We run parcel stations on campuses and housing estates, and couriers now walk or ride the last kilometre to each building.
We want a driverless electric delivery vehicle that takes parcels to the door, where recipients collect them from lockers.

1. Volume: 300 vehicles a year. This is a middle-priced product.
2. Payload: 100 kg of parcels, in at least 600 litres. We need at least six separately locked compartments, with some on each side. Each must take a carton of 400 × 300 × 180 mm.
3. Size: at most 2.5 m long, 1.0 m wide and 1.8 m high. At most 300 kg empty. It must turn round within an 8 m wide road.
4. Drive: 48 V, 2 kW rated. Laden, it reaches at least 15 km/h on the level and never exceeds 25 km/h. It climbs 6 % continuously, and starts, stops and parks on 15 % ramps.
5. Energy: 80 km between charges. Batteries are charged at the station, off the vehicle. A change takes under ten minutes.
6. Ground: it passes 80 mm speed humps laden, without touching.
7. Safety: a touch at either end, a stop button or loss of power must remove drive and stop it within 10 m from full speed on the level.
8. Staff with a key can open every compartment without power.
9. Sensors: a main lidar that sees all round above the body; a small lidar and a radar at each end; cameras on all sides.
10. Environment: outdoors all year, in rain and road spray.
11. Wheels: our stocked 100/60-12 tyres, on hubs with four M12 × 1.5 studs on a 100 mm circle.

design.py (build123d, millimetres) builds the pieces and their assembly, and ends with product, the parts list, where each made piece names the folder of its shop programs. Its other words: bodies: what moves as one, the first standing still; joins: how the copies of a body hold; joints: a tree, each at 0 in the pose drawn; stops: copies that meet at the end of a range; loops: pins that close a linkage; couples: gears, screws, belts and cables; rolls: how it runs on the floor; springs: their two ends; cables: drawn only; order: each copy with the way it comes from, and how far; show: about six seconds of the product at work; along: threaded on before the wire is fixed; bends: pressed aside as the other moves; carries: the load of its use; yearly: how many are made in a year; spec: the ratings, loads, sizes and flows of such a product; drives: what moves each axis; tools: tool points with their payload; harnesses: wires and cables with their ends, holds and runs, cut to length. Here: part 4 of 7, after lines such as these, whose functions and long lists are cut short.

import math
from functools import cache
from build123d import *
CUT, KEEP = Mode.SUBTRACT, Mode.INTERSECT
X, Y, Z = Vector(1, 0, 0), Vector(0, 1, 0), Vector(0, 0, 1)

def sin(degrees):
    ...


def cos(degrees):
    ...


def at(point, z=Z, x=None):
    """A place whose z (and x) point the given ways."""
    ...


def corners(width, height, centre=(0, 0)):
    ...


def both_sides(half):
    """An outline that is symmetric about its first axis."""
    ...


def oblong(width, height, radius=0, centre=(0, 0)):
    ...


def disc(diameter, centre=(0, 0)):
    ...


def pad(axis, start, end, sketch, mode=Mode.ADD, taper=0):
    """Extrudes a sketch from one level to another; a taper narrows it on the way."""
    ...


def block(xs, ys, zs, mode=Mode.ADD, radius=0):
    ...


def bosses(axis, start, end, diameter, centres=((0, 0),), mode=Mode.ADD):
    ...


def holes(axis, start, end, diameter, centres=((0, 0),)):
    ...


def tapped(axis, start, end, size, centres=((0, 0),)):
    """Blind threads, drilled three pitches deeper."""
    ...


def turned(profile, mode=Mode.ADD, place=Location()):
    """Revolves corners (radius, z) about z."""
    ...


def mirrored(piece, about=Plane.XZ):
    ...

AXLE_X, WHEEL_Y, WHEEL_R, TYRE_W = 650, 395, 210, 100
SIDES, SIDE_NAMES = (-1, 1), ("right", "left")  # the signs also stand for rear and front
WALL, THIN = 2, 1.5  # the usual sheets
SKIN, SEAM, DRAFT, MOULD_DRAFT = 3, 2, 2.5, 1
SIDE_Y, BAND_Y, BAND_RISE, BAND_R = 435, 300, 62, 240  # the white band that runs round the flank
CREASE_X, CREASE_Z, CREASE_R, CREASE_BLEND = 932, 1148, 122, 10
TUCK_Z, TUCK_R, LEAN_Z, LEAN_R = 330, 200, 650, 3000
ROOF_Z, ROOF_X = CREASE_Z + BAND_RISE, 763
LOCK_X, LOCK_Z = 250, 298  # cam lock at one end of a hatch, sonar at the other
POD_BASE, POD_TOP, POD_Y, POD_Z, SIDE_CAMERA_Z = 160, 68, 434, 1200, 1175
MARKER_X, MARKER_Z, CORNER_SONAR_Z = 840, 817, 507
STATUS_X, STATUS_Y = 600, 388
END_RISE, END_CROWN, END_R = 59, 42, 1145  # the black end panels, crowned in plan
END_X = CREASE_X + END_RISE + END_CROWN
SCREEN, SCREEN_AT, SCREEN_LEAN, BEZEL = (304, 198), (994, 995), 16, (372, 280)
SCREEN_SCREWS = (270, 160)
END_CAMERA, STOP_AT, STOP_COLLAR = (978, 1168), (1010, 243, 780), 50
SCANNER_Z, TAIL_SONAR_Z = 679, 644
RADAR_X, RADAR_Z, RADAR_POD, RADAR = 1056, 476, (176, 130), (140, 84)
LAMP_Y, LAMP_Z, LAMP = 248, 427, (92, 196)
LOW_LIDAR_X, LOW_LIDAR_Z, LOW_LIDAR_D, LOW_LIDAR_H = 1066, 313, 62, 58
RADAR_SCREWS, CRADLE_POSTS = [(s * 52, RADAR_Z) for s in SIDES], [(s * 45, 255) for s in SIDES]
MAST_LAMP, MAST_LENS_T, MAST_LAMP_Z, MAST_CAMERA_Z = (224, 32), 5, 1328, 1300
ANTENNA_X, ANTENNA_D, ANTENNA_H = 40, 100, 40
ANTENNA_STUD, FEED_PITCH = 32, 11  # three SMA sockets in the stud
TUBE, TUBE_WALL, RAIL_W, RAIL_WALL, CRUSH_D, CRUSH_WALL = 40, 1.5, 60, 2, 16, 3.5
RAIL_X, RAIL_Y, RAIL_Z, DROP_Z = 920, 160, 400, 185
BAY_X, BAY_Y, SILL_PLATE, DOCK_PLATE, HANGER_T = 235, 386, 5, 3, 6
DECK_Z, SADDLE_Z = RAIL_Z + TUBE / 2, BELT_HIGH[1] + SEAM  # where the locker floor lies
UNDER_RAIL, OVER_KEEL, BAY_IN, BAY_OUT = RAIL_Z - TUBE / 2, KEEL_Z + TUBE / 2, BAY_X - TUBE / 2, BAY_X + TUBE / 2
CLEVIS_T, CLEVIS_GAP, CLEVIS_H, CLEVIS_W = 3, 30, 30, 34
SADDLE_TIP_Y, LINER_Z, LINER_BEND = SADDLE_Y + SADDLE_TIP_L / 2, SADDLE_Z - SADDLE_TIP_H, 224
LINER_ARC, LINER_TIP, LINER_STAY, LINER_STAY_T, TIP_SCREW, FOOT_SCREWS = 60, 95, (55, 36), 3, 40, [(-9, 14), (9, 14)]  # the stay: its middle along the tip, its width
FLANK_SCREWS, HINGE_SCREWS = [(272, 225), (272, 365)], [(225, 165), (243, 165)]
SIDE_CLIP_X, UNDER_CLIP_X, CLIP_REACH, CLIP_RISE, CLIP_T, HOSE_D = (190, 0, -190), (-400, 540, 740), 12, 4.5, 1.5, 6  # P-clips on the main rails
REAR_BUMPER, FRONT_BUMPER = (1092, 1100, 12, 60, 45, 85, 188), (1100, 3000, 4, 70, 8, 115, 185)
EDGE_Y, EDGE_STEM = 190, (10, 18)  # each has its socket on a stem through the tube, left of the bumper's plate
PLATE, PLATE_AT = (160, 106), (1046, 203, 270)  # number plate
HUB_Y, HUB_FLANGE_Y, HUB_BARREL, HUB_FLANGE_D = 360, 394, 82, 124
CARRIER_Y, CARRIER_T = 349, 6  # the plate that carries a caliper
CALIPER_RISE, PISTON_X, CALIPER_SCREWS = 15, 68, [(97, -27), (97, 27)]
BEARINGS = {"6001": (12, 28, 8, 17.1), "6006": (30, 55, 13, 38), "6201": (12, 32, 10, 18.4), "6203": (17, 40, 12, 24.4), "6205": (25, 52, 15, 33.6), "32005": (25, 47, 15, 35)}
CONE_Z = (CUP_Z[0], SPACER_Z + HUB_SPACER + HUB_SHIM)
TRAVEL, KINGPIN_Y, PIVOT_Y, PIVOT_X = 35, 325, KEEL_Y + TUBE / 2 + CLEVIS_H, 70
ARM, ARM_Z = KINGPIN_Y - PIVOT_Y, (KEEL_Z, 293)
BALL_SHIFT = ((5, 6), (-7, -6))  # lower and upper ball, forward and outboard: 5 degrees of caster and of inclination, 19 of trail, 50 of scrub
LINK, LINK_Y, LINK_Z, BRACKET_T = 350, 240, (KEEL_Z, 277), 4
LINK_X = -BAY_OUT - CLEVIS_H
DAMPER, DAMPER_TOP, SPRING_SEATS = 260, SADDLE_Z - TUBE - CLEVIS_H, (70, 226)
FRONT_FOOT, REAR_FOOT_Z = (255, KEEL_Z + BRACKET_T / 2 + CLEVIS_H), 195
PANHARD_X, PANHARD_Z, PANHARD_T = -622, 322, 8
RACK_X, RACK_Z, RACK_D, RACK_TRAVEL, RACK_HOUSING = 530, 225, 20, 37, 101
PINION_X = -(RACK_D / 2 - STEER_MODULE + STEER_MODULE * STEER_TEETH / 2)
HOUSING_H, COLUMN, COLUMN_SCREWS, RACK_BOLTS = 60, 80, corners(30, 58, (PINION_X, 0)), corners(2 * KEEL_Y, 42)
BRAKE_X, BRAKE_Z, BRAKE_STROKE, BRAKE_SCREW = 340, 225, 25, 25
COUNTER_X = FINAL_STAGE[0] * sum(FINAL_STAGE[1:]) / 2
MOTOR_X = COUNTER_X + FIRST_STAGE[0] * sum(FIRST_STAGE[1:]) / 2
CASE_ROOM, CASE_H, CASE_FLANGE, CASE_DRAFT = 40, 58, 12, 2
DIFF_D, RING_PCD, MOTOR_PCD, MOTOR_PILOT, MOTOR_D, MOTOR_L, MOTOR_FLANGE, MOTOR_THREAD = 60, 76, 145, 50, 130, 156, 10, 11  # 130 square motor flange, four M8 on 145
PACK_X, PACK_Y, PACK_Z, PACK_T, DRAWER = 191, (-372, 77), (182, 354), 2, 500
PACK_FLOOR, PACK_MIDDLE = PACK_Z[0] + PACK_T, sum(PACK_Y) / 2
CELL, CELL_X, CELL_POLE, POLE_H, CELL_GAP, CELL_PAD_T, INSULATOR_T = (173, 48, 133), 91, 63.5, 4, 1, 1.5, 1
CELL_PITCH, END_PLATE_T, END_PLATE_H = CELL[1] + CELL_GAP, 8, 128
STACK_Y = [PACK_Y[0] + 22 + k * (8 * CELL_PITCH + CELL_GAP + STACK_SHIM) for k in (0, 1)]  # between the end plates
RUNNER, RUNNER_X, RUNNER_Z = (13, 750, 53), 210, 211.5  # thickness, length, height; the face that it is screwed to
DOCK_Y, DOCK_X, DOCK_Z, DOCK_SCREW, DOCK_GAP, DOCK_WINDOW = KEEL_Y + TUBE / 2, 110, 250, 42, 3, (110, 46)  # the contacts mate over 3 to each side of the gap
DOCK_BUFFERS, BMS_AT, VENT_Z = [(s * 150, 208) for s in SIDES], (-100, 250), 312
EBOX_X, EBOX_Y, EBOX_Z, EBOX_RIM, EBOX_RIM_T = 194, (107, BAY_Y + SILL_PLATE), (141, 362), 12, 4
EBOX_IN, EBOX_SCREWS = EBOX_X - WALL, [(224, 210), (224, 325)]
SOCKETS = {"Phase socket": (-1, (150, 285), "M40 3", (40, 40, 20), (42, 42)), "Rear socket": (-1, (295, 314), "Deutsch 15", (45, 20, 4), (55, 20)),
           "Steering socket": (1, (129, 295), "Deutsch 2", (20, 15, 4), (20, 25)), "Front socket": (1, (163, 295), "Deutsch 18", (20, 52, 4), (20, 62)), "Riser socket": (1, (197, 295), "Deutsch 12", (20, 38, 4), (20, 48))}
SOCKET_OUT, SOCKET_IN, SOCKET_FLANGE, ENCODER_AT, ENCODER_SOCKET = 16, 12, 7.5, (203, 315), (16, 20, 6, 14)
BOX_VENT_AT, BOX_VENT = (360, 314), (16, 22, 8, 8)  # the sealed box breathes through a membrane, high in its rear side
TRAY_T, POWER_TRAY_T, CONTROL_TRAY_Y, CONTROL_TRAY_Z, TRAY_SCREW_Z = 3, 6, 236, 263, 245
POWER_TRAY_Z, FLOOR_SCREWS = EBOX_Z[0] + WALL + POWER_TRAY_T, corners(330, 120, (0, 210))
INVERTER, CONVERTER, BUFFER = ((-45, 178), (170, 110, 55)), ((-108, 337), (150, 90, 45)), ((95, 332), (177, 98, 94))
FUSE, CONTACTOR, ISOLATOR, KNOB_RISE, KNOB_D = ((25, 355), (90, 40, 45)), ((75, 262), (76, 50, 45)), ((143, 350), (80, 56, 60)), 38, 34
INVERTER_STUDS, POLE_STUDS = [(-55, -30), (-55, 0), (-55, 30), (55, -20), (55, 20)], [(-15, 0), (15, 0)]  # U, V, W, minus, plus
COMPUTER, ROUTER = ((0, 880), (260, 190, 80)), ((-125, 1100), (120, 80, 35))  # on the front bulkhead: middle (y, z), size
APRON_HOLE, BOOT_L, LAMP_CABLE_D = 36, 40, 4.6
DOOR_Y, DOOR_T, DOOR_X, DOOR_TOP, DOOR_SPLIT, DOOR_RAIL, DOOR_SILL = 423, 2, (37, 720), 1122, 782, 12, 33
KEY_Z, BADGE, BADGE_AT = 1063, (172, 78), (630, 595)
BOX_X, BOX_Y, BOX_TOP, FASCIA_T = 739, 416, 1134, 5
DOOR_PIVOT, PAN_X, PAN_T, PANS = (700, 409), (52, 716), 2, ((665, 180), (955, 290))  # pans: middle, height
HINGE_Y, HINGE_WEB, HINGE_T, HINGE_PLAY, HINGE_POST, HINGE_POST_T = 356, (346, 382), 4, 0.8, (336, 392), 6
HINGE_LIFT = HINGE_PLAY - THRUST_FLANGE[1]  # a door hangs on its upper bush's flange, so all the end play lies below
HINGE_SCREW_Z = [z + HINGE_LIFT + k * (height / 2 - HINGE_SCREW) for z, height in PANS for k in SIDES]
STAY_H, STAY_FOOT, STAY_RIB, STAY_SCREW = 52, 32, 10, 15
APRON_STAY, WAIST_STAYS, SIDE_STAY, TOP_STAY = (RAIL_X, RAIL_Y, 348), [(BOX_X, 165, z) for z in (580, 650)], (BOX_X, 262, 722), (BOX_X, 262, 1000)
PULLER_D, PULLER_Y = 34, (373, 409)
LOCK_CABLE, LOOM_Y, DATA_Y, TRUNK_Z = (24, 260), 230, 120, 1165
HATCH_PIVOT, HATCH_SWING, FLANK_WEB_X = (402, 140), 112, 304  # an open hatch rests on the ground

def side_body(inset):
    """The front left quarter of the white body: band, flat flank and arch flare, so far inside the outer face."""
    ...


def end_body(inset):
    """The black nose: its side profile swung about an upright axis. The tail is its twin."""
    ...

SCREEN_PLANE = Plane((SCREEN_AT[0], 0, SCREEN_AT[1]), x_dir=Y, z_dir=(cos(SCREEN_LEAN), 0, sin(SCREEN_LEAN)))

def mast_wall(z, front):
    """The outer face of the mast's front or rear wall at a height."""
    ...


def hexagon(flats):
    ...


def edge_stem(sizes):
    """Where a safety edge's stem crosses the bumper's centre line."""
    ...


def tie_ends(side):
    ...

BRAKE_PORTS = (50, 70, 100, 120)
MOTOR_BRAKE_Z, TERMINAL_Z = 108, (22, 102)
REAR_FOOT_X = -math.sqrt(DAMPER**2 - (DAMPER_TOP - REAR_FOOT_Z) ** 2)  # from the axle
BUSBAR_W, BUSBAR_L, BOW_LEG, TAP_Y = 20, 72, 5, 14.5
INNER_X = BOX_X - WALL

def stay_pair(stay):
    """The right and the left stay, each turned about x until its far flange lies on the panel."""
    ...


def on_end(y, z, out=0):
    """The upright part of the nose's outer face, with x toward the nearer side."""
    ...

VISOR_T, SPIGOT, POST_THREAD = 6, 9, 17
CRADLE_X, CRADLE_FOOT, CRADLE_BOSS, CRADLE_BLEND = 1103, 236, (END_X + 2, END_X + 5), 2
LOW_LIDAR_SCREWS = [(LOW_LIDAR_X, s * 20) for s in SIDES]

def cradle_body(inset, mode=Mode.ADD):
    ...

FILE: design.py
@cache
def make_lidar_cradle():
    with BuildPart() as cradle:
        cradle_body(0)
        cradle_body(SKIN, CUT)
        for y, z in CRADLE_POSTS:
            pad("z", z - 12, LOW_LIDAR_Z - 1, oblong(CRADLE_BOSS[1] - CRADLE_BOSS[0] - 0.25, 24, 0, (sum(CRADLE_BOSS) / 2 + 0.05, y)), taper=-0.5)
            fillet(cradle.edges(Select.NEW), SKIN / 4)
        turned([(0, CRADLE_FOOT), (END_R, CRADLE_FOOT), (END_R + 0.8, LOW_LIDAR_Z), (0, LOW_LIDAR_Z)], CUT, Pos(END_X - END_R, 0) * Rot(0, 0, 90))
        holes("x", CRADLE_BOSS[0] - 1, CRADLE_BOSS[1], SPIGOT + 0.6, CRADLE_POSTS)
        for centre in CRADLE_POSTS:
            pad("x", CRADLE_BOSS[1], CRADLE_X + 50, disc(14, centre), CUT, -MOULD_DRAFT)
        holes("z", LOW_LIDAR_Z - 3, LOW_LIDAR_Z, 4.5, LOW_LIDAR_SCREWS)
    return cradle.part


@cache
def make_cradle_post():
    """Its spigot takes the screw's preload off the plastic."""
    shoulder, length = (x - RAIL_X - HANGER_T for x in CRADLE_BOSS)
    with BuildPart() as post:
        turned([(0, 0), (7.5, 0), (8, 0.5), (8, shoulder - 0.5), (7.5, shoulder), (SPIGOT / 2, shoulder), (SPIGOT / 2, length), (0, length)])
        tapped("z", 0, POST_THREAD, 6)
        tapped("z", length, length - POST_THREAD, 6)
    return post.part


@cache
def low_lidar():
    r = LOW_LIDAR_D / 2
    with BuildPart() as lidar:
        turned([(0, 0), (r, 0), (r, 22), (r - 3, 24), (r - 1, LOW_LIDAR_H - 8), (r, LOW_LIDAR_H - 8), (r, LOW_LIDAR_H, 3), (0, LOW_LIDAR_H)])
        pad("z", 0, 22, oblong(LOW_LIDAR_D - 4, LOW_LIDAR_D + 2, 5))
        bosses("x", -r - 1, 0, 16, [(0, 22)])
        holes("z", 0, 10, 4, [(0, y) for _, y in LOW_LIDAR_SCREWS])
    return lidar.part

@cache
def make_visor():
    z = LOW_LIDAR_Z + LOW_LIDAR_H + 2
    with BuildPart() as visor:
        pad("z", z, z + VISOR_T, both_sides([(END_X - 20, 155), (END_X + 25, 130, 30), (CRADLE_X - 10, 50, 40)]))
        holes("z", z, z + VISOR_T, 2 * END_R, [(END_X - END_R, 0)])
    return visor.part


@cache
def radar():
    with BuildPart() as part:
        pad("z", 0, 10, oblong(*RADAR, 10), taper=10)
        bosses("z", -20, 0, 32)
        holes("z", 0, 7, 4, [(y, 0) for y, _ in RADAR_SCREWS])
    return part.part


PLATE_PITCH = (80, 76)
PLATE_SCREWS = [(s * PLATE_PITCH[0] / 2 - PLATE_AT[1], PLATE_AT[2] + k * PLATE_PITCH[1] / 2) for k in SIDES for s in SIDES]


def make_plate_holder():
    (width, height), centre = PLATE_PITCH, (-PLATE_AT[1], PLATE_AT[2])
    with BuildPart() as holder:
        pad("x", CREASE_X + 50, PLATE_AT[0], oblong(width + 14, height + 14, 4, centre))
        pad("x", CREASE_X + 50, PLATE_AT[0], oblong(width - 14, height + 8, 3, centre) + oblong(width + 8, height - 14, 3, centre), CUT)
        add(end_body(0), mode=CUT)
        holes("x", PLATE_AT[0] - 14, PLATE_AT[0], 3.3, PLATE_SCREWS)
    return holder.part


def make_number_plate():
    with BuildPart() as plate:
        pad("x", PLATE_AT[0], PLATE_AT[0] + THIN, oblong(*PLATE, 5, (-PLATE_AT[1], PLATE_AT[2])))
        holes("x", PLATE_AT[0], PLATE_AT[0] + THIN, 4.5, PLATE_SCREWS)
    return plate.part


def screen_case():
    with BuildPart() as case:
        pad("z", 0, 7, oblong(SCREEN[0] + 12, SCREEN[1] + 12, 8))
        bosses("z", -18, 0, 42)
        holes("z", 0, 6.2, 4, corners(*SCREEN_SCREWS))
    return case.part


def screen_glass():
    with BuildPart() as glass:
        pad("z", 7, 8, oblong(*SCREEN, 3))
    return glass.part


@cache
def bulkhead_unit(thread, head, rise, length):
    """A camera, sonar, lamp or switch in a threaded barrel, with its head on the panel."""
    with BuildPart() as unit:
        turned([(0, -length), (thread / 2, -length), (thread / 2, 0), (head / 2, 0), (head / 2, rise, 0.8 * min(rise, 8)), (0, rise)])
    return unit.part


@cache
def panel_nut(thread):
    with BuildPart() as nut:
        pad("z", -4, 0, hexagon(thread + 3))
        holes("z", -4, 0, thread)
    return nut.part


def stop_switch():
    with BuildPart() as switch:
        turned([(0, -40), (11, -40), (11, 0), (18, 0), (18, 0.5), (STOP_COLLAR / 2, 0.5), (STOP_COLLAR / 2, 9, 3), (6.05, 9), (6.05, -5), (8.5, -5), (8.5, -13), (0, -13)])
    return switch.part


def stop_button():
    with BuildPart() as button:
        turned([(0, -9), (8.4, -9), (8.4, -5), (6, -5), (6, 14), (20, 14), (20, 26, 9), (0, 28)])
    return button.part


@cache
def status_lamp(side):
    """A green wedge on the roof's edge."""
    with BuildPart() as lamp:
        for t, mode in ((0, Mode.ADD), (WALL, CUT)):
            pad("y", STATUS_Y - 16 + t, STATUS_Y + 16 - t, [(STATUS_X - 55 + t, CREASE_Z), (STATUS_X - 50 + t, ROOF_Z - 4 - t, 8 - t), (STATUS_X + 35 - t, ROOF_Z + 3 - t, 10 - t), (STATUS_X + 60 - t, CREASE_Z)], mode)
        bosses("z", ROOF_Z - 20, ROOF_Z - 1, 15, [(STATUS_X, STATUS_Y)])
        add(side_body(0), mode=CUT)
        holes("z", CREASE_Z, ROOF_Z - 8, 11, [(STATUS_X, STATUS_Y)])
    return lamp.part if side > 0 else mirrored(lamp.part)


def make_right_status_lens():
    return status_lamp(-1)


def make_left_status_lens():
    return status_lamp(1)


@cache
def tie_mount():
    with BuildPart() as mount:
        pad("z", 0, 1.5, oblong(19, 19, 2))
        block((-5, 5), (-4, 4), (1.5, 5))
        block((-2.6, 2.6), (-5, 5), (1.5, 3.5), CUT)
    return mount.part


# ---------------------------------------------------------------- places; copies count from rear to front and from right to left
HERE, TURNED, FLIPPED = Location(), Rot(0, 0, 180), Rot(180, 0, 0)
ENDS = (TURNED, HERE)
QUARTERS = [(e, s) for e in SIDES for s in SIDES]
REAR, FRONT = QUARTERS[:2], QUARTERS[2:]


def on_axles(quarters, y):
    return [at((e * AXLE_X, s * y, WHEEL_R), Y * s, X) for e, s in quarters]


def in_case(x, y, side=1):
    return at((x - AXLE_X, side * y, WHEEL_R), Y * side, X)


def spread(places, points, z=0, turn=HERE):
    """A pattern on each of the places."""
    return [place * Pos(*point[:2], z) * turn for place in places for point in points]


def on_wall(end, points, x=INNER_X, way=-1):
    """Places on a bulkhead that face the lockers, or away from them."""
    return [end * at((x, y, z), X * way, Y) for y, z in points]


def crosswise(x, y, z):
    return at((x, y, z), Z, Y)


def standing(x, y, low, high):
    return at((x, y, (low + high) / 2), X, Z)


def between(a, b, x=None):
    return at(a, Vector(b) - Vector(a), x)


def on_liner_tip(e, s, y):
    """On the back of an arch liner's tip, with y outboard and z away from the tyre."""
    out, down = Vector(e * sin(LINER_ARC), 0, cos(LINER_ARC)), Vector(e * cos(LINER_ARC), 0, -sin(LINER_ARC))
    centre = Vector(e * (AXLE_X + TUBE / 2), s * y, LINER_Z - WALL - LINER_BEND)
    return at(centre + out * (LINER_BEND + WALL) + down * LINER_STAY[0], out, (Y * s).cross(out))


LINER_STAYS = [on_liner_tip(e, s, RAIL_Y + TUBE / 2) for e, s in QUARTERS]
FRONT_TOP_Y = FRONT_FOOT[0] - math.sqrt(DAMPER**2 - (DAMPER_TOP - FRONT_FOOT[1]) ** 2)
# foot, top, and the way of their bolts
DAMPERS = [*(((REAR_FOOT_X - AXLE_X, s * LINK_Y, REAR_FOOT_Z), (-AXLE_X, s * LINK_Y, DAMPER_TOP), Y * s) for s in SIDES), *(((AXLE_X, s * FRONT_FOOT[0], FRONT_FOOT[1]), (AXLE_X, s * FRONT_TOP_Y, DAMPER_TOP), X) for s in SIDES)]
PANHARD_Y, PANHARD_TOP = CLEVIS_GAP / 2 + PANHARD_T + CLEVIS_H - LINK_Y, UNDER_RAIL - CLEVIS_H
# frame end, axle end, and the way of their bolts: two lower links, two upper ones, the lateral rod
LINKS = [*(((LINK_X, s * LINK_Y, z), (LINK_X - LINK, s * LINK_Y, z), Y * s) for z in LINK_Z for s in SIDES),
         ((PANHARD_X, PANHARD_Y + math.sqrt(LINK**2 - (PANHARD_TOP - PANHARD_Z) ** 2), PANHARD_TOP), (PANHARD_X, PANHARD_Y, PANHARD_Z), X)]
# every bushed eye: centre, way of its bolt, way from the clevis' foot (the first 17 clevises are on the frame)
EYES = [*(((AXLE_X + k * PIVOT_X, s * PIVOT_Y, z), X * k, Y * s) for z in ARM_Z for s in SIDES for k in SIDES), *((top, way, -Z) for _, top, way in DAMPERS), *((a, way, -X) for a, _, way in LINKS[:4]), (LINKS[4][0], X, -Z),
        (LINKS[4][1], X, Y), *((foot, way, Z) for foot, _, way in DAMPERS[2:]), *((foot, way, None) for foot, _, way in DAMPERS[:2]), *((b, way, None) for _, b, way in LINKS[:4])]
WISHBONES = [at((AXLE_X, s * PIVOT_Y, z), Z, X * s) for z in ARM_Z for s in SIDES]
BALL_PLATES = [at((AXLE_X, s * PIVOT_Y, z), Z * s, X) for z in ARM_Z for s in SIDES]
BALLS = [at((AXLE_X + x, s * (KINGPIN_Y + y), z), way) for z, (x, y), way in zip(ARM_Z, BALL_SHIFT, (Z, -Z)) for s in SIDES]
STRUTS = [between(*damper) for damper in DAMPERS]
HUBS = on_axles(QUARTERS, HUB_Y)
BEARING_WASHERS = on_axles(FRONT, HUB_Y + CONE_Z[1] + BEARINGS["32005"][2])
CALIPERS = [Pos(0, 0, CALIPER_RISE) * p for p in on_axles(QUARTERS, CARRIER_Y + CARRIER_T)]
RACK, PINION, BRAKE = Pos(RACK_X, 0, RACK_Z), Pos(RACK_X + PINION_X, 0, RACK_Z), at((BRAKE_X, 0, BRAKE_Z), Y, X)
TIE_RODS = [between(*tie_ends(s)) for s in SIDES]
COUNTER = in_case(COUNTER_X, 0) * Rot(0, 0, 30)
MOTOR = in_case(MOTOR_X, CASE_H)
BUMPERS = [end * Pos(0, 0, sizes[-1]) for end, sizes in zip(ENDS, (REAR_BUMPER, FRONT_BUMPER))]
CELL_Y = [STACK_Y[0] + CELL_GAP / 2 + (k + 0.5) * CELL_PITCH for k in range(8)]
CELL_Z = PACK_FLOOR + INSULATOR_T
POLE_TOP = CELL_Z + CELL[2] + POLE_H
BUSBARS = [*(Pos(e * (CELL_X + CELL_POLE * (-1) ** k), y + CELL_PITCH / 2, POLE_TOP) for e in SIDES for k, y in enumerate(CELL_Y[:-1])), crosswise(0, CELL_Y[0], POLE_TOP)]
TAP_FUSES = [*(bar * Pos(0, TAP_Y, WALL) for bar in BUSBARS), Pos(CELL_X - CELL_POLE, CELL_Y[-1] - 3, POLE_TOP)]
RUNNERS = [at((e * RUNNER_X, 0, RUNNER_Z), Z * -e, X * -e) for e in SIDES]
VENT, ANTENNA = at((0, PACK_Y[1], VENT_Z), Y), Pos(ANTENNA_X, 0, ROOF_Z)
SOCKET_PLACES = {name: at((e * EBOX_IN, *centre), X * e, Y) for name, (e, centre, *_) in SOCKETS.items()}
ENCODER_PLACE, BOX_VENT_PLACE = at((-EBOX_IN, *ENCODER_AT), X), at((-EBOX_X, *BOX_VENT_AT), -X)
HOSE_CLIPS = [place for s in SIDES for place in (*(at((x, s * (RAIL_Y - RAIL_W / 2), RAIL_Z), Y * -s, X * s) for x in SIDE_CLIP_X), *(at((x, s * RAIL_Y, UNDER_RAIL), -Z, X * s) for x in UNDER_CLIP_X))]
STAYS = {"Panel stay": WAIST_STAYS, "Side stay": [SIDE_STAY], "Top stay": [TOP_STAY], "Apron stay": [APRON_STAY]}
STAY_FEET = [end * place * at((stay[0], 0, k * STAY_SCREW), X) for stays in STAYS.values() for stay in stays for end in ENDS for place in stay_pair(stay) for k in SIDES]
DOCK_HALVES = (at((DOCK_X, PACK_Y[1], DOCK_Z), Y, X), at((DOCK_X, DOCK_Y, DOCK_Z), -Y, X))
PAN_PLACES = [at((0, s * (DOOR_Y - DOOR_T), z), Y * -s, X * e) for z, _ in PANS for e, s in QUARTERS]
HINGES = [Pos(0, 0, HINGE_LIFT) * place for place in PAN_PLACES]
HINGE_FEET = [at((e * BOX_X, s * HINGE_Y, z), X * e, Y) for levels in (HINGE_SCREW_Z[:2], HINGE_SCREW_Z[2:]) for e, s in QUARTERS for z in levels]
LAMP_BED = 0.1  # of sealant
LAMPS = [end * on_end(s * LAMP_Y, LAMP_Z, LAMP_BED).location for end in ENDS for s in SIDES]
HATCH_HINGES = [end * Pos(k * (HINGE_SCREWS[0][0] + HINGE_SCREWS[1][0]) / 2, *HATCH_PIVOT) for end in ENDS for k in SIDES]
SCREEN_PLACE, STOP_PLACE, MAST_LAMP_PLACE = TURNED * SCREEN_PLANE.location, TURNED * at(STOP_AT, X), mast_wall(MAST_LAMP_Z, False).location
LEAN_CENTRE, SCANNER_WAY = Vector(END_X - LEAN_R - END_RISE, 0, LEAN_Z), Vector(LEAN_R + END_RISE, 0, SCANNER_Z - LEAN_Z).normalized()
CAM_LOCKS = [end * at((LOCK_X, SIDE_Y, LOCK_Z), Y, X) for end in ENDS]
CAMERAS = [TURNED * at((END_CAMERA[0], 0, END_CAMERA[1]), X), TURNED * at(LEAN_CENTRE + SCANNER_WAY * (LEAN_R + END_RISE), SCANNER_WAY), *(at((0, s * POD_Y, SIDE_CAMERA_Z), Y * s, X) for s in SIDES), mast_wall(MAST_CAMERA_Z, True).location]
SONAR_SEATS = [TURNED * at((END_X, 0, TAIL_SONAR_Z), X), *(at((MARKER_X, s * SIDE_Y, CORNER_SONAR_Z), Y * s, X) for s in SIDES)]
CORNER_SWELL = 0.08  # the formed corners are this much thicker on their flat tops
SONARS = [SONAR_SEATS[0], *(seat * Pos(0, 0, CORNER_SWELL) for seat in SONAR_SEATS[1:])]
SILL_SONARS = [end * at((-LOCK_X, BAY_Y + SILL_PLATE, LOCK_Z), Y) for end in ENDS]
MARKERS = [at((MARKER_X, s * SIDE_Y, MARKER_Z), Y * s) for s in SIDES]
KEYS = [at((0, s * DOOR_Y, KEY_Z), Y * s) for s in SIDES]


def doors_at(y):
    return [Pos(0, s * y, 0) * end for end in ENDS for s in SIDES]


def behind(places, depth):
    return [place * Pos(0, 0, -depth) for place in places]


def cheek(eye, clevis, nut=False):
    """From an eye's middle to the face under its bolt's head or its nut."""
    return CLEVIS_GAP / 2 + (CLEVIS_T if clevis is not None else PANHARD_T if nut and eye[1] < 0 else BRACKET_T)


# ---------------------------------------------------------------- wiring
# 48 V: 16 LiFePO4 cells, 51.2 V 80 Ah (4.1 kWh), 50 A; battery manager with its 60 A fuse and a fused tap on every cell (Cell taps), dock,
#       service switch, fuse box. Its 50 A fuse feeds contactor and motor controller over 16 mm2, its 15 A fuse the converter over 2.5 mm2,
#       its 5 A fuse the controller's key input, which precharges the controller before the contactor closes (Precharge).
#       Its 10 A fuse feeds the steering servo ahead of the contactor (Steering supply). The controller feeds the motor (Motor phases, Motor encoder).
# Every loom leaves the electrical box at a sealed socket, whose tail is made up on the bench. Each wire has its own seal in a Deutsch plug,
#       spare ways have blanks, and the braid ends behind the plug; the M40 plug has an insert with three holes.
# 12 V: 30 A converter; the 12 Ah 30 A buffer battery hangs on its back-up port through the service switch's second pole (Buffer leads).
#       The vehicle board fuses the brake cylinder (8 A, Front loom), the computer and the body board (8 and 4 A, Riser), the motor's brake (2 A)
#       and the two sill sonars (0.1 A), and drives both parking motors from H-bridges (3 A each, Rear loom): 28 A with all of them at once (Supply loom).
#       The body board switches the eight latches (Locker looms) and the lamps (Nose loom, Tail loom), and reads door switches and sonars.
#  5 V and 3.3 V: linear regulators on each board, 0.1 A, for the controllers and the steering angle sensor.
# Cameras, lidars, router and screen take their power from the computer through their data cables (Data loom, and single cables in the nose).
# CAN: 250 kbit/s on twisted pairs, screened to the units on 48 V; the battery manager reports through the dock (Pack signals).
# Stop circuit: 12 V, the dock's pilot pins and the battery manager's relay, front contact strip, rear contact strip, stop button, contactor coil,
#       the vehicle board's transistor, which a watchdog drops, and the board itself at 22 km/h by the motor's or the computer's speed. Any of them, or the loss of 12 V, takes 48 V off the motor and lets the springs apply
#       its brake. The steering stays powered through the stop; without 48 V or CAN its own brake holds it. While the board lives, it adds the wheel
#       brakes and then parks. The second channel of each contact strip ends in 8k2; the board drops the transistor if it reads open, shorted or 12 V.
MOUNTS = []  # host, point, way up, way of the cable
COLOURS = {"+": "red", "GND": "black", "CANH": "yellow", "CANL": "green", "LIN": "violet", "STOP": "orange", "": "white"}
JACKET = "PUR cable"
BRAKE_HOSE = "PTFE hose 6x3 with stainless braid, 200 bar"


def plug(on, by, point, out, **more):
    return {"on": on, "by": by, "at": tuple(point), "out": tuple(out), **more}


def tail_of(on, place, length, by="lead"):
    """The leads or the socket at the back of a unit in a barrel."""
    return plug(on, by, Plane(place).from_local_coords((0, 0, -length)), -Plane(place).z_dir)


def stud(on, unit, place, out, lift=0):
    (x, y), (_, _, height) = unit
    return plug(on, "ring M6", (x + place[0], y + place[1], POWER_TRAY_Z + height + lift), out, row=(0, 0, 1))


def header(board, ref, out=None, **more):
    return {"board": board, "ref": ref, **({"out": tuple(out)} if out else {}), **more}


def tie(host, point, up, along, bundle=6):
    """A cable tie on a mount of its own."""
    MOUNTS.append((host, point, up, along))
    return {"tie": f"Tie mount-{len(MOUNTS)}", "at": tuple(Vector(point) + up * (5.2 + bundle / 2)), "along": tuple(along)}


def ties(host, points, up, along, bundle=6):
    return [tie(host, point, up, along, bundle) for point in points]


def wall_plug(name):
    """A loom's plug on a socket of the electrical box."""
    e, (y, z), by, *_ = SOCKETS[name]
    return plug(f"{name}-1", by, (e * (EBOX_X + SOCKET_OUT), y, z), X * e, row=tuple(Y if e < 0 else Z))


def wall_tail(name):
    """The wires at the back of that socket."""
    e, (y, z), *_ = SOCKETS[name]
    return plug(f"{name}-1", "lead", (e * (EBOX_IN - SOCKET_IN), y, z), X * -e)


def edge_plug(k):
    """Screwed on once the bumper is bolted to the frame."""
    (x, y), strip = edge_stem((REAR_BUMPER, FRONT_BUMPER)[k]), f"{('Rear', 'Front')[k]} contact strip-1"
    return plug(strip, "M8 4", (BUMPERS[k] * Pos(x - EDGE_STEM[1], y)).position, X * -SIDES[k], after=strip)


def edge_way(k):
    """Down a drop post, and out along the edge of the bumper's plate, behind the tube."""
    e, level = SIDES[k], BUMPERS[k].position.Z
    on_plate = {"tie": f"{('Rear', 'Front')[k]} bumper plate-1", "at": (e * 975, RAIL_Y + TUBE / 2 + 3, level), "along": tuple(X)}
    return [(e * 862, 196, 335), tie(f"Drop post-{2 * k + 2}", (e * (RAIL_X - TUBE / 2), RAIL_Y + TUBE / 2, 255), Y, Z, 5), on_plate, "strip"]


def boot(k):
    place = Plane(LAMPS[k - 1])
    return {"by": f"Lamp boot-{k}", "at": tuple(place.from_local_coords((0, 0, 5 - BOOT_L))), "along": tuple(place.z_dir)}


def clipped(k):
    return {"by": f"Hose clip-{k + 1}", "at": tuple((HOSE_CLIPS[k] * Pos(0, CLIP_REACH, CLIP_RISE)).position), "along": tuple(X)}


def harness(name, after, ends, runs, cover=None, **conductors):
    """Runs list ends by name, holds and leading points in turn; the free lengths come from the cut list. A jacket that a seal grips has no cover."""
    holds, laid, lengths = {}, [], iter(CUT_LIST.get(name, ()))
    for run in runs:
        via = []
        for number, stop in enumerate(run, 1):
            if isinstance(stop, dict):
                holds[label := (stop.get("tie") or stop["by"]).replace("Tie mount-", "t").lower()] = stop
                stop = label
            via += [stop, next(lengths, 0)] if isinstance(stop, str) and number < len(run) else [stop]
        jacketed = any(c["to"] == run[-1] and JACKET in c["kind"] for c in conductors.get("cables", ()))
        laid.append({"via": via, **({"cover": cover} if cover and not jacketed else {})})
    return {"name": name, "after": after, "ends": ends, "holds": holds, "runs": laid, **conductors}


def wire(net, start, end, size, amps):
    return [net, start, end, f"{size} {next(colour for word, colour in COLOURS.items() if net.startswith(word))}", amps]


def lead(name, after, net, first, second, *via, size="16 mm2 silicone", amps=50):
    return harness(name, after, {"a": first, "b": second}, [["a", *via, "b"]], wires=[wire(net, "a.1", "b.1", size, amps)])


def cable(kind, start, end):
    size = {"coax": 3, "Cat6": 5, "USB cable": 4.5, BRAKE_HOSE: HOSE_D}[kind]
    return {"kind": kind, "d": size, "from": start, "to": end}


def conductors(start, loads, socket=None):
    """From one end, pin after pin, to each load: (end, nets, wire size, amps), or to the same pins of a socket on the way. CAN runs as a twisted pair."""
    wires, cables, count = [], [], 0
    for label, (_, nets, size, amps) in loads.items():
        cores, jacketed = [], size == JACKET and not socket
        for pin, net in enumerate(nets.split(), 1):
            count += 1
            pin, net = (count, net.split(">")[0]) if socket else (pin, net)
            signal = net.startswith(("LIN", "DOOR", "STOP", "EDGE"))
            current = min(amps, 0.5 if "STOP" in net else 0.05) if signal else amps
            if net in SCREENED_CAN.split():
                cores.append([net.replace("SCREEN", "GND"), str(count), str(pin), COLOURS.get(net, "black"), 0.05])
            elif jacketed:
                cores.append([net, str(count), str(pin), ("brown", "white", "blue", "black")[pin - 1], current])
            else:
                wires.append(wire(net, f"{start}.{count}", f"{socket or label}.{pin}", "AWG22" if signal or size == JACKET else size, current))
        if cores:
            kind = JACKET if jacketed else "screened twisted CAN cable" if "SCREEN" in nets else "twisted pair CAN cable"
            cables.append({"kind": f"{len(cores)}x0.34 {kind}", "d": 4.8 if len(cores) > 2 else LAMP_CABLE_D, "from": start, "to": socket or label, "cores": cores})
    return {"wires": wires, "cables": cables}


def loom(name, after, source, loads, runs):
    return harness(name, after, {"board": source, **{label: load[0] for label, load in loads.items()}}, runs, "braid", **conductors("board", loads))


def chassis_loom(name, ref, inside, loads, runs):
    """The tail from a header of the vehicle board to its socket in the box's wall, and the loom that plugs in there."""
    socket = f"{name} socket"
    return [harness(f"{name} tail", "Tray screw-4", {"board": header("Vehicle board-1", ref, keyed="colour"), "socket": wall_tail(socket)}, [["board", *inside, "socket"]], "ties", **conductors("board", loads, "socket")),
            harness(f"{name} loom", "Tray screw-4", {"box": wall_plug(socket), **{label: load[0] for label, load in loads.items()}}, runs, "braid", **conductors("box", loads))]


def lamp_load(k, net):
    """The boot is threaded on before the plug's housing and stays on the loom; the lamp is plugged, and the boot buttoned in, as the apron goes on."""
    return header(f"Lamp board-{k}", "J1", fitted_in_place=True, after=f"Lamp board-{k}"), f"+12V {net}>LAMP", JACKET, 0.2


def encoder_cable():
    colours = {"+5V": "red", "GND": "black", "A": "green", "B": "yellow", "Z": "grey", "NTC": "white"}
    return {"kind": "6x0.14 screened robot cable", "d": 4.8, "from": "a", "to": "b", "cores": [[net, str(k), str(k), colour, 0.05] for k, (net, colour) in enumerate(colours.items(), 1)]}


def antenna_feeds():
    """Two for 5G, and one for GNSS that also carries its amplifier's supply."""
    first, *others = ties("Ceiling-1", [(x, -DATA_Y, BOX_TOP) for x in (630, 420, 250)], Z, X, 6.5)
    ends, runs, feeds = {}, [[first, (510, -DATA_Y, TRUNK_Z), *others]], {"main": -1, "GNSS": 0, "diversity": 1}
    for name, k in feeds.items():
        ends[name] = plug("Router-1", "SMA", (BOX_X + ROUTER[1][2], 22 * k - DATA_Y, ROUTER[0][1]), X, keyed="colour")
        ends[f"{name} aerial"] = plug("Antenna-1", "SMA", (ANTENNA_X, k * FEED_PITCH, ROOF_Z - 12), -Z, exit=(1, 0, 0), keyed="colour")
        runs += [[name, (BOX_X + 80, 14 * k - DATA_Y, TRUNK_Z - 30), (BOX_X, 5 * k - DATA_Y, TRUNK_Z), first], [others[-1], f"{name} aerial"]]
    return harness("Antenna cables", "Wall screw-10", ends, runs, cables=[cable("coax", name, f"{name} aerial") for name in feeds])


def locker_loom(k):
    s, side = SIDES[k], SIDE_NAMES[k]
    y = s * LOCK_CABLE[1]
    fork = tie("Ceiling-1", (0, s * 175, BOX_TOP), Z, Y, 9)
    loads = {"key": (plug(f"Release puller-{k + 1}", "lead", (10, s * PULLER_Y[0], KEY_Z), Y * -s), "KEY GND", "AWG22", 0.01), "status": (plug(f"Status lamp-{k + 1}", "lead", (STATUS_X, s * STATUS_Y, ROOF_Z - 32), -Z), "+12V STATUS", "AWG22", 0.05)}
    runs = [["board", (60, s * DATA_Y, TRUNK_Z + 8), fork, *ties("Ceiling-1", [(x, s * 270, BOX_TOP) for x in (200, 455)], Z, X, 4), "status"]]
    for n, e in zip((k + 1, k + 3), SIDES):
        high, middle, low = ties("Divider-1", [(e * THIN / 2, y, z) for z in (KEY_Z, 860, 720)], X * e, Z, 6)
        for number, (z, _) in zip((n, n + 4), PANS):
            loads[f"latch {number}"] = (plug(f"Door latch-{number}", "JST XH 4", (e * 24, s * (DOOR_Y - DOOR_T - 43), z), Y * -s, row=(0, 0, 1), keyed="label"), f"+12V LOCK{number} DOOR{number} GND", "AWG22", 1)
        runs += [[fork, (e * LOCK_CABLE[0], y - s * 25, TRUNK_Z), (e * LOCK_CABLE[0], y, BOX_TOP), high, middle, (e * LOCK_CABLE[0], y, DOOR_SPLIT), low, f"latch {n}"], [high, f"latch {n + 4}"]]
    return loom(f"{side.title()} locker loom", "Board screw-12", header("Body board-1", f"J{k + 2}", Y * s, fitted_in_place=True), loads, [*runs, [high, (20, s * 300, KEY_Z - 30), "key"]])


def brake_hose(k):
    (e, s), port = QUARTERS[k], BRAKE_PORTS[k]
    ends = {"a": plug("Master cylinder-1", "fitting", (BRAKE_X + e * 16, port, BRAKE_Z), X * e)}
    x, z, count = e * AXLE_X + PISTON_X, WHEEL_R + CALIPER_RISE, len(HOSE_CLIPS) // 2
    clips = [clipped(count * (k % 2) + n) for n in range(count)]
    if e < 0:
        ends["b"] = plug(f"Rear caliper-{k + 1}", "fitting", (x, s * 320, z + 15), Z)
        way = [(285, port + s * 20, 300), (285, s * 105, RAIL_Z), *clips[:3], (-300, s * 122, 390), clips[3], (x + 60, s * 280, 340)]
    else:
        ends["b"] = plug(f"Front caliper-{k - 1}", "fitting", (x, s * (CARRIER_Y + CARRIER_T - 18), z), Y * -s)
        way = [*clips[4:], (820, s * 170, 300), (760, s * 230, 232)]
    return harness(f"Brake hose {k + 1}", "Pivot nut-22", ends, [["a", *way, "b"]], cables=[cable(BRAKE_HOSE, "a", "b")])


# free lengths of each harness, run after run
CUT_LIST = {
    "Cell taps": [150, 105, 155, 320, 105, 155, 50, 125, 85, 115, 70, 115, 70, 50, 125, 85, 115, 70, 115, 70, 140, 130], "Pack plus": [145], "Pack minus": [114], "Pack return": [120],
    "Pack signals": [120], "Dock plus": [235], "Switch link": [71], "Fuse link": [120], "Controller plus": [76], "Controller minus": [102], "Precharge": [105], "Converter plus": [64],
    "Converter minus": [61], "Buffer leads": [200, 75, 230], "Phase tail": [115, 120, 135], "Motor phases": [215], "Encoder tail": [170], "Motor encoder": [280],
    "Steering tail": [150, 200, 220, 140], "Steering supply": [215], "Supply loom": [185, 110, 150, 195, 295], "Front tail": [350, 150],
    "Front loom": [165, 83, 230, 140, 145, 165, 135, 335, 140, 145, 190, 180, 120, 74], "Rear tail": [140], "Rear loom": [370, 130, 71, 175, 300, 375, 260, 210, 200, 190, 200, 115, 55],
    "Riser tail": [190, 150], "Riser loom": [195, 315, 260, 210, 270, 265, 375, 165, 145], "Right locker loom": [170, 255, 270, 220, 195, 210, 150, 150, 180, 195, 210, 150, 150, 180, 145],
    "Left locker loom": [170, 255, 270, 220, 195, 210, 150, 150, 180, 195, 210, 150, 150, 180, 145],
    "Nose loom": [165, 375, 270, 165, 225, 205, 245, 175, 450, 265, 460, 260, 340, 385, 290, 27, 290, 27], "Tail loom": [200, 265, 250, 270, 190, 290, 265, 175, 275, 395, 290, 27, 290, 27],
    "Data loom": [360, 230, 230, 310, 260, 260, 310, 240, 230, 435, 600, 380, 310, 295, 335], "Roof lidar cable": [220, 268], "Mast camera cable": [240, 180],
    "Front lidar cable": [175, 430], "Router cable": [120], "Antenna cables": [222, 180, 265, 255, 265, 260, 265, 265], "Brake hose 1": [385, 200, 200, 245, 335],
    "Brake hose 2": [310, 200, 200, 235, 335], "Brake hose 3": [390, 210, 365], "Brake hose 4": [260, 210, 365],
}
DOCK_BACK, RAIL_OUT, COMPUTER_TOP = DOCK_Y + 14, RAIL_Y + RAIL_W / 2, COMPUTER[0][1] + COMPUTER[1][1] / 2
TERMINAL_BOX = Vector(MOTOR_X - AXLE_X + MOTOR_D / 2 + 8, CASE_H + sum(TERMINAL_Z) / 2, WHEEL_R + 22)
INVERTER_TOP, CONVERTER_END = Vector(*INVERTER[0], POWER_TRAY_Z + INVERTER[1][2]), Vector(CONVERTER[0][0] + CONVERTER[1][0] / 2 - 13, CONVERTER[0][1], POWER_TRAY_Z)
INVERTER_SIDE, CONVERTER_SIDE, FUSE_SIDE, SWITCH_SIDE = (Vector(x, y + s * size[1] / 2, POWER_TRAY_Z + 25) for ((x, y), size), s in ((INVERTER, 1), (CONVERTER, -1), (FUSE, -1), (ISOLATOR, -1)))
SERVO_SIDE = Vector(RACK_X + PINION_X - 100, 30, RACK_Z + HOUSING_H / 2 + COLUMN + 38)
MANAGER_END, PLUG_END = Vector(BMS_AT[0] + 65, PACK_Y[1] - 10, BMS_AT[1]), Vector(DOCK_X - 30, PACK_Y[1] - 10, DOCK_Z)
CAN, SCREENED_CAN = "CANH CANL", "CANH CANL SCREEN"
SONAR_NETS, SILL_SONAR_NETS = ((f"{supply} GND LIN", "AWG22", 0.05) for supply in ("+12V", "+SONAR"))
PHASE_WIRE, ETHERNET = "10 mm2 silicone orange", "M12 8"  # X-coded
DOCK_NETS = (f"+STOP STOP0 {SCREENED_CAN}", "AWG22", 0.5)


def under_top(name, bundle):
    """The last tie before a socket."""
    return tie("Box roof-1", (50, SOCKETS[name][1][0], EBOX_Z[1] - WALL), -Z, X, bundle)


steering_tie = under_top("Steering socket", 5)
supply_tie = tie("Control tray-1", (-62, 262, CONTROL_TRAY_Z - TRAY_T), -Z, Y, 9)
buffer_tie = tie("Power tray-1", (150, 250, POWER_TRAY_Z), Z, Y, 9)
front_fork, front_middle, front_right = tie("Main rail-2", (345, RAIL_Y + 12, UNDER_RAIL), -Z, X, 8), *ties("Bay beam-4", [(BAY_OUT, y, UNDER_RAIL - TUBE / 2) for y in (60, -20)], X, Y, 9)
rear_fork, rear_middle, rear_right = tie("Bay post-2", (-BAY_OUT, LINK_Y, 322), -X, Y, 8), *ties("Bay beam-3", [(-BAY_OUT, y, UNDER_RAIL - 11) for y in (80, -210)], -X, Y, 4)
riser_fork = tie("Front bulkhead-1", (BOX_X, LOOM_Y, 780), X, Z, 10)
nose_top, nose_side, nose_middle = tie("Front bulkhead-1", (BOX_X, -LOOM_Y, 1040), X, Z, 9), tie("Front bulkhead-1", (BOX_X, -LOOM_Y, 880), X, Z, 9), tie("Front bulkhead-1", (BOX_X, -100, 730), X, Y, 8)
nose_left, nose_low = tie("Front bulkhead-1", (BOX_X, 150, 730), X, Y, 5), tie("Cross member-5", (RAIL_X - TUBE / 2, 0, DECK_Z), Z, X)
tail_side, tail_low = tie("Rear bulkhead-1", (-BOX_X, -LOOM_Y / 2, 860), -X, Z, 8), tie("Cross member-1", (TUBE / 2 - RAIL_X, 0, DECK_Z), Z, X)
data_front, data_middle, data_rear = tie("Ceiling-1", (620, DATA_Y, BOX_TOP), Z, X, 11), tie("Ceiling-1", (180, DATA_Y, BOX_TOP), Z, X, 11), tie("Rear bulkhead-1", (-BOX_X, DATA_Y, 1030), -X, Z, 10)

tap_ties = [tie(f"Cell-{8 * row + k + 1}", (e * (CELL_X + 25), CELL_Y[k], POLE_TOP - POLE_H), Z, Y, 4) for row, e in enumerate(SIDES) for k in (6, 4, 1)]


def cell_taps():
    """A wire from the fuse on each busbar and on the plus pole, by which the battery manager watches and balances every cell."""
    points = [fuse.position + Z * THIN for fuse in TAP_FUSES]
    ends = {f"tap {k}": plug(f"Tap fuse-{k}", "solder", point, Z) for k, point in enumerate(points, 1)}
    runs = [["manager", (e * (CELL_X + 25) if e < 0 else 0, PACK_Y[1] - 18, POLE_TOP + 10), *tap_ties[3 * row:3 * row + 3]] for row, e in enumerate(SIDES)]
    runs += [[min(tap_ties, key=lambda hold: (Vector(hold["at"]) - point - Y).length), label] for label, point in zip(ends, points)]
    manager = plug("Battery manager-1", "lead", (BMS_AT[0] - 30, PACK_Y[1] - 11, BMS_AT[1] + 35), Z)
    return harness("Cell taps", tap_ties[-1]["tie"], {"manager": manager, **ends}, runs, "ties", wires=[wire(f"TAP{k}", f"manager.{k}", f"{label}.1", "AWG26 silicone", 0.1) for k, label in enumerate(ends, 1)])


harnesses = [
    cell_taps(),
    lead("Pack plus", "Stack screw-8", "+48V", plug("Cell-16", "weld", (CELL_X - CELL_POLE, CELL_Y[-1] + 8, POLE_TOP), Y), plug("Dock plug-1", "screw", (DOCK_X + 15, PACK_Y[1] - 9, DOCK_Z + 14), Z)),
    lead("Pack minus", "Stack screw-8", "GND", plug("Cell-8", "weld", (CELL_POLE - CELL_X, CELL_Y[-1] + 8, POLE_TOP), Y), plug("Battery manager-1", "lead", (BMS_AT[0], PACK_Y[1] - 11, BMS_AT[1] + 35), Z)),
    lead("Pack return", "Stack screw-8", "GND", plug("Battery manager-1", "lead", MANAGER_END + Z * 15, X), plug("Dock plug-1", "screw", PLUG_END + Z * 6, -X)),
    harness("Pack signals", "Stack screw-8", {"a": plug("Battery manager-1", "lead", MANAGER_END - Z * 18, X), "b": plug("Dock plug-1", "JST XH 5", PLUG_END - Z * 6, -X, row=(0, 0, 1))}, [["a", "b"]], "braid", **conductors("a", {"b": (None, *DOCK_NETS)})),
    lead("Dock plus", "Floor screw-4", "+48V", plug("Dock socket-1", "screw", (DOCK_X + 20, DOCK_BACK, DOCK_Z - 6), Y), stud("Service switch-1", ISOLATOR, POLE_STUDS[1], -Y)),
    lead("Switch link", "Unit screw-14", "+48V", stud("Service switch-1", ISOLATOR, POLE_STUDS[0], -X), stud("Main fuse-1", FUSE, POLE_STUDS[1], X)),
    lead("Fuse link", "Unit screw-14", "+48V", stud("Main fuse-1", FUSE, POLE_STUDS[0], -Y), stud("Contactor-1", CONTACTOR, POLE_STUDS[1], Y)),
    lead("Controller plus", "Unit screw-14", "+48V", stud("Contactor-1", CONTACTOR, POLE_STUDS[0], -X), stud("Motor controller-1", INVERTER, INVERTER_STUDS[4], Y)),
    lead("Controller minus", "Floor screw-4", "GND", plug("Dock socket-1", "screw", (DOCK_X - 20, DOCK_BACK, DOCK_Z - 6), Y), stud("Motor controller-1", INVERTER, INVERTER_STUDS[3], X)),
    lead("Precharge", "Unit screw-14", "+48V", plug("Main fuse-1", "screw", FUSE_SIDE + Z * 5, -Y), plug("Motor controller-1", "screw", INVERTER_SIDE + X * 55, Y), size="AWG18", amps=2),

    lead("Converter plus", "Unit screw-14", "+48V", plug("Main fuse-1", "screw", FUSE_SIDE + (-22, 0, 5), -Y), plug("Converter-1", "screw", CONVERTER_END + (0, -35, 30), X), size="2.5 mm2 silicone", amps=10),
    lead("Converter minus", "Unit screw-14", "GND", plug("Converter-1", "screw", CONVERTER_SIDE + X * 35, -Y), plug("Motor controller-1", "screw", INVERTER_SIDE - X * 10, Y), size="2.5 mm2 silicone", amps=10),
    harness("Buffer leads", "Tray screw-4", {"battery": plug("Buffer battery-1", "XT90", (BUFFER[0][0] + 55, BUFFER[0][1] - BUFFER[1][1] / 2, CONTROL_TRAY_Z + 22), -Y, row=(1, 0, 0)),
                                             "switch": plug("Service switch-1", "screw", SWITCH_SIDE + X * 7, -Y, row=(1, 0, 0), pitch=10), "converter": plug("Converter-1", "screw", CONVERTER_END + (0, -18, 14), X, row=(0, 1, 0), pitch=8)},
            [["battery", (150, 200, 230), buffer_tie, "switch"], [buffer_tie, (90, 305, 162), "converter"]],
            wires=[wire(net, start, end, "6 mm2 silicone", 28) for net, start, end in (("+BUFFER", "battery.1", "switch.1"), ("+BACKUP", "switch.2", "converter.1"), ("GND", "battery.2", "converter.2"))]),
    harness("Phase tail", "Floor screw-4", {"socket": wall_tail("Phase socket"), **{phase: stud("Motor controller-1", INVERTER, place, -X) for phase, place in zip("UVW", INVERTER_STUDS)}},
            [["socket", phase] for phase in "UVW"], wires=[[phase, f"{phase}.1", f"socket.{k}", PHASE_WIRE, 40] for k, phase in enumerate("UVW", 1)]),
    harness("Motor phases", "Floor screw-4", {"box": wall_plug("Phase socket"), "motor": plug("Motor stator-1", "lead", TERMINAL_BOX - Y * 5, Z)},
            [["box", (-395, 128, 315), "motor"]], wires=[[phase, f"box.{k}", f"motor.{k}", PHASE_WIRE, 40] for k, phase in enumerate("UVW", 1)]),
    harness("Encoder tail", "Floor screw-4", {"a": plug("Motor controller-1", "M8 6", INVERTER_TOP + (-20, 25, 0), Z), "b": plug("Encoder socket-1", "lead", (ENCODER_SOCKET[2] - EBOX_IN, *ENCODER_AT), X)}, [["a", "b"]], cables=[encoder_cable()]),
    harness("Motor encoder", "Floor screw-4", {"a": tail_of("Encoder socket-1", ENCODER_PLACE, ENCODER_SOCKET[3], "M12 8"), "b": plug("Motor stator-1", "lead", TERMINAL_BOX + Y * 30, Z)},
            [["a", (-385, 190, 330), "b"]], cables=[encoder_cable()]),
    harness("Steering tail", "Floor screw-4", {"socket": wall_tail("Steering socket"), "plus": plug("Main fuse-1", "screw", FUSE_SIDE + (20, 0, 5), -Y), "minus": plug("Motor controller-1", "screw", INVERTER_TOP - Y * 35, Z)},
            [["socket", steering_tie, "minus"], [steering_tie, (-5, 150, 320), tie("Motor controller-1", tuple(INVERTER_TOP + (35, 45, 0)), Z, Y, 3), (25, 290, 205), "plus"]],
            wires=[wire("+48V", "plus.1", "socket.1", "AWG16", 5), wire("GND", "minus.1", "socket.2", "AWG16", 5)]),
    harness("Steering supply", "Floor screw-4", {"a": wall_plug("Steering socket"), "b": plug("Steering servo-1", "Superseal 2", SERVO_SIDE - X * 25, Y)},
            [["a", "b"]], "braid", wires=[wire(net, f"a.{k}", f"b.{k}", "AWG16", 5) for k, net in enumerate(("+48V", "GND"), 1)]),
    loom("Supply loom", "Tray screw-4", header("Vehicle board-1", "J1", keyed="colour"), {
        "converter": (plug("Converter-1", "lead", CONVERTER_END + (-16, 0, CONVERTER[1][2]), Z), "+12V " * 4 + "GND " * 4, "AWG16", 7),
        "coil": (plug("Contactor-1", "lead", (CONTACTOR[0][0] - CONTACTOR[1][1] / 2, CONTACTOR[0][1] + 15, POWER_TRAY_Z + 38), -X), "STOP3 COIL", "AWG22", 0.5),
        "controller": (plug("Motor controller-1", "M8 4", INVERTER_TOP + X * 15, Z), SCREENED_CAN, "AWG22", 0.05),
        "dock": (plug("Dock socket-1", "JST XH 5", (DOCK_X, DOCK_BACK, DOCK_Z + 8), Y, row=(1, 0, 0)), *DOCK_NETS),
    }, [["board", (-75, 215, 295), supply_tie, "converter"], [supply_tie, (-15, 290, 225), "coil"], ["board", (-40, 230, 325), "controller"], ["board", (-10, 245, 315), (80, 200, 275), "dock"]]),
    *chassis_loom("Front", "J2", [(-100, 300, 345), (-70, 190, 345), under_top("Front socket", 11)], {
        "brake": (plug("Brake cylinder-1", "Superseal 4", (BRAKE_X, -100, BRAKE_Z + 84), Z), f"+BRAKE GND {CAN}", "AWG16", 8),
        "steering": (plug("Steering servo-1", "M8 4", SERVO_SIDE + X * 25, Y), SCREENED_CAN, "AWG22", 0.05),
        "angle": (plug("Angle sensor-1", "Superseal 3", (RACK_X + PINION_X - 14, 0, RACK_Z - HOUSING_H / 2 - 9), -X, row=(0, 1, 0)), "+5V GND ANGLE", "AWG22", 0.02),
        "strip": (edge_plug(1), "STOP0 STOP1 GND EDGE1", JACKET, 0.5),
        "sonar": (tail_of("Sill sonar-1", SILL_SONARS[0], 18, "Superseal 3"), *SILL_SONAR_NETS),
    }, [["box", (285, 135, 325), front_middle, front_right, tie("Bay beam-4", (BAY_OUT, -240, UNDER_RAIL - TUBE / 2), X, Y, 4), "sonar"],
        ["box", front_fork, "steering"], [front_right, "brake"], [front_middle, (400, -10, 300), "angle"],
        [front_fork, *ties("Main rail-2", [(x, RAIL_Y + 12, UNDER_RAIL) for x in (480, 620, 800)], -Z, X, 5), *edge_way(1)]]),
    *chassis_loom("Rear", "J3", [(-128, 318, 338)], {
        **{side: (plug(f"Rear caliper-{k + 1}", "Superseal 2", (PISTON_X - AXLE_X + 15, SIDES[k] * 298, WHEEL_R + CALIPER_RISE), X), f"PARK{k + 1}A PARK{k + 1}B", "AWG20", 3) for k, side in enumerate(SIDE_NAMES)},
        "strip": (edge_plug(0), "STOP1 STOP2 GND EDGE2", JACKET, 0.5),
        "sonar": (tail_of("Sill sonar-2", SILL_SONARS[1], 18, "Superseal 3"), *SILL_SONAR_NETS),
        "motor brake": (plug("Motor stator-1", "Superseal 2", TERMINAL_BOX - Y * 30, Z), "+HOLD HOLD", "AWG20", 2),
    }, [["box", (-400, 275, 320), (-480, 290, 235), "left"], ["box", (-290, 315, 305), "sonar"],
        ["box", rear_fork, rear_middle, rear_right, (-400, -272, 315), (-480, -290, 235), "right"], [rear_middle, (-370, 50, 330), "motor brake"],
        [rear_fork, (-310, 205, 375), *ties("Main rail-2", [(x, RAIL_OUT, RAIL_Z) for x in (-420, -610, -790)], Y, X, 5), *edge_way(0)]]),
    *chassis_loom("Riser", "J4", [(-15, 260, 345), under_top("Riser socket", 11)], {
        "computer": (plug("Computer-1", "Deutsch 4", (BOX_X + 30, COMPUTER[1][0] / 2, COMPUTER[0][1]), Y), f"+PC GND {CAN}", "AWG16", 8),
        "body": (header("Body board-1", "J1", X), f"+BODY>+12V GND {CAN} STOP2 STOP3 STOP4 GND", "AWG18", 4),
    }, [["box", tie("Main rail-2", (380, RAIL_OUT, RAIL_Z), Y, X, 11),
         (500, 170, 450), tie("Saddle beam-2", (AXLE_X, 100, SADDLE_Z - TUBE), -Z, X, 10), (750, 190, 490),
         tie("Front bulkhead-1", (BOX_X, LOOM_Y, 580), X, Z, 10), riser_fork, tie("Front bulkhead-1", (BOX_X, LOOM_Y, 1040), X, Z), (BOX_X + 35, LOOM_Y, TRUNK_Z - 25), (BOX_X, LOOM_Y, TRUNK_Z),
         tie("Ceiling-1", (640, LOOM_Y, BOX_TOP), Z, X), (510, DATA_Y, TRUNK_Z), tie("Ceiling-1", (360, 25, BOX_TOP), Z, X), "body"], [riser_fork, "computer"]]),
    *map(locker_loom, range(2)),
    loom("Nose loom", "Wall screw-10", header("Body board-1", "J4", X), {
        "mast": (tail_of("Mast lamp-1", MAST_LAMP_PLACE, 16, "Superseal 2"), "+12V MAST", "AWG22", 0.3),
        **{f"{side} marker": (tail_of(f"Marker lamp-{k + 1}", MARKERS[k], 20, "Superseal 2"), f"+12V TURN{k + 1}", "AWG22", 0.1) for k, side in enumerate(SIDE_NAMES)},
        **{f"{side} sonar": (tail_of(f"Sonar-{k + 2}", SONARS[k + 1], 22, "Superseal 3"), *SONAR_NETS) for k, side in enumerate(SIDE_NAMES)},
        **{f"{side} lamp": lamp_load(k + 3, "HEAD") for k, side in enumerate(SIDE_NAMES)},
        "radar": (plug("Radar-2", "Superseal 4", (RADAR_X - 20, 0, RADAR_Z), -X), f"+12V GND {CAN}", "AWG22", 0.4),
    }, [["board", tie("Ceiling-1", (360, -25, BOX_TOP), Z, X, 9), tie("Ceiling-1", (640, -LOOM_Y, BOX_TOP), Z, X, 9), (BOX_X, -LOOM_Y, TRUNK_Z), (BOX_X + 40, -LOOM_Y, TRUNK_Z - 30), nose_top, nose_side, nose_middle,
         tie("Front bulkhead-1", (BOX_X, 0, 580), X, Z), nose_low, "radar"], [nose_top, (820, -120, 1170), (830, -30, 1280), "mast"], [nose_side, "right marker"], [nose_side, (800, -290, 620), "right sonar"],
        [nose_middle, nose_left, (790, LOOM_Y, 750), "left marker"], [nose_left, (800, 270, 650), "left sonar"], [nose_low, boot(3), "right lamp"], [nose_low, boot(4), "left lamp"]]),
    loom("Tail loom", "Wall screw-10", header("Body board-1", "J5", -X), {
        "stop": (tail_of("Stop switch-1", STOP_PLACE, 40, "M12 4"), "STOP2 STOP3 STOP4 GND", JACKET, 0.5),
        "sonar": (tail_of("Sonar-1", SONARS[0], 22, "Superseal 3"), *SONAR_NETS),
        "left lamp": lamp_load(1, "TAIL"), "right lamp": lamp_load(2, "TAIL"),
        "radar": (plug("Radar-1", "Superseal 4", (20 - RADAR_X, 0, RADAR_Z), X), f"+12V GND {CAN}", "AWG22", 0.4),
    }, [["board", *ties("Ceiling-1", [(-150, -40, BOX_TOP), (-400, -90, BOX_TOP), (-640, -LOOM_Y / 2, BOX_TOP)], Z, X, 8), (-BOX_X, -LOOM_Y / 2, TRUNK_Z), (-BOX_X - 40, -LOOM_Y / 2, TRUNK_Z - 30),
         tie("Rear bulkhead-1", (-BOX_X, -LOOM_Y / 2, 1040), -X, Z, 8), tail_side, tie("Rear bulkhead-1", (-BOX_X, -20, 600), -X, Z), tail_low, "radar"], [tail_side, "stop"], [tail_side, "sonar"], [tail_low, boot(2), "right lamp"], [tail_low, boot(1), "left lamp"]]),
    harness("Data loom", "Wall screw-10", {
        "computer": plug("Computer-1", "lead", (BOX_X + 45, DATA_Y - 15, COMPUTER_TOP), Z), "screen": tail_of("Screen-1", SCREEN_PLACE, 18, "USB-C"),
        "lidar": plug("Low lidar-1", ETHERNET, (LOW_LIDAR_D / 2 + 1 - LOW_LIDAR_X, 0, LOW_LIDAR_Z + 22), X), **{f"camera {k + 1}": tail_of(f"Camera-{k + 1}", CAMERAS[k], 22, "SMA") for k in range(4)},
    }, [["computer", (BOX_X + 60, DATA_Y, TRUNK_Z - 55), (BOX_X, DATA_Y, TRUNK_Z), data_front, tie("Ceiling-1", (400, DATA_Y, BOX_TOP), Z, X, 11), data_middle, *ties("Ceiling-1", [(x, DATA_Y, BOX_TOP) for x in (-120, -370, -620)], Z, X, 10),
         (-BOX_X, DATA_Y, TRUNK_Z), (-BOX_X - 50, DATA_Y, TRUNK_Z - 40), data_rear, data_low := tie("Rear bulkhead-1", (-BOX_X, DATA_Y - 30, 800), -X, Z, 7), tie("Rear bulkhead-1", (-BOX_X, 70, 580), -X, Z, 5), (-880, 70, 350), "lidar"],
        [data_middle, (100, -90, 1190), (70, -250, 1172), "camera 3"], [data_middle, (90, 250, 1168), "camera 4"], [data_rear, (-850, 40, 1130), "camera 1"], [data_rear, "screen"], [data_low, "camera 2"]], "ties",
        cables=[cable("USB cable", "computer", "screen"), cable("Cat6", "computer", "lidar"), *(cable("coax", "computer", f"camera {k + 1}") for k in range(4))]),
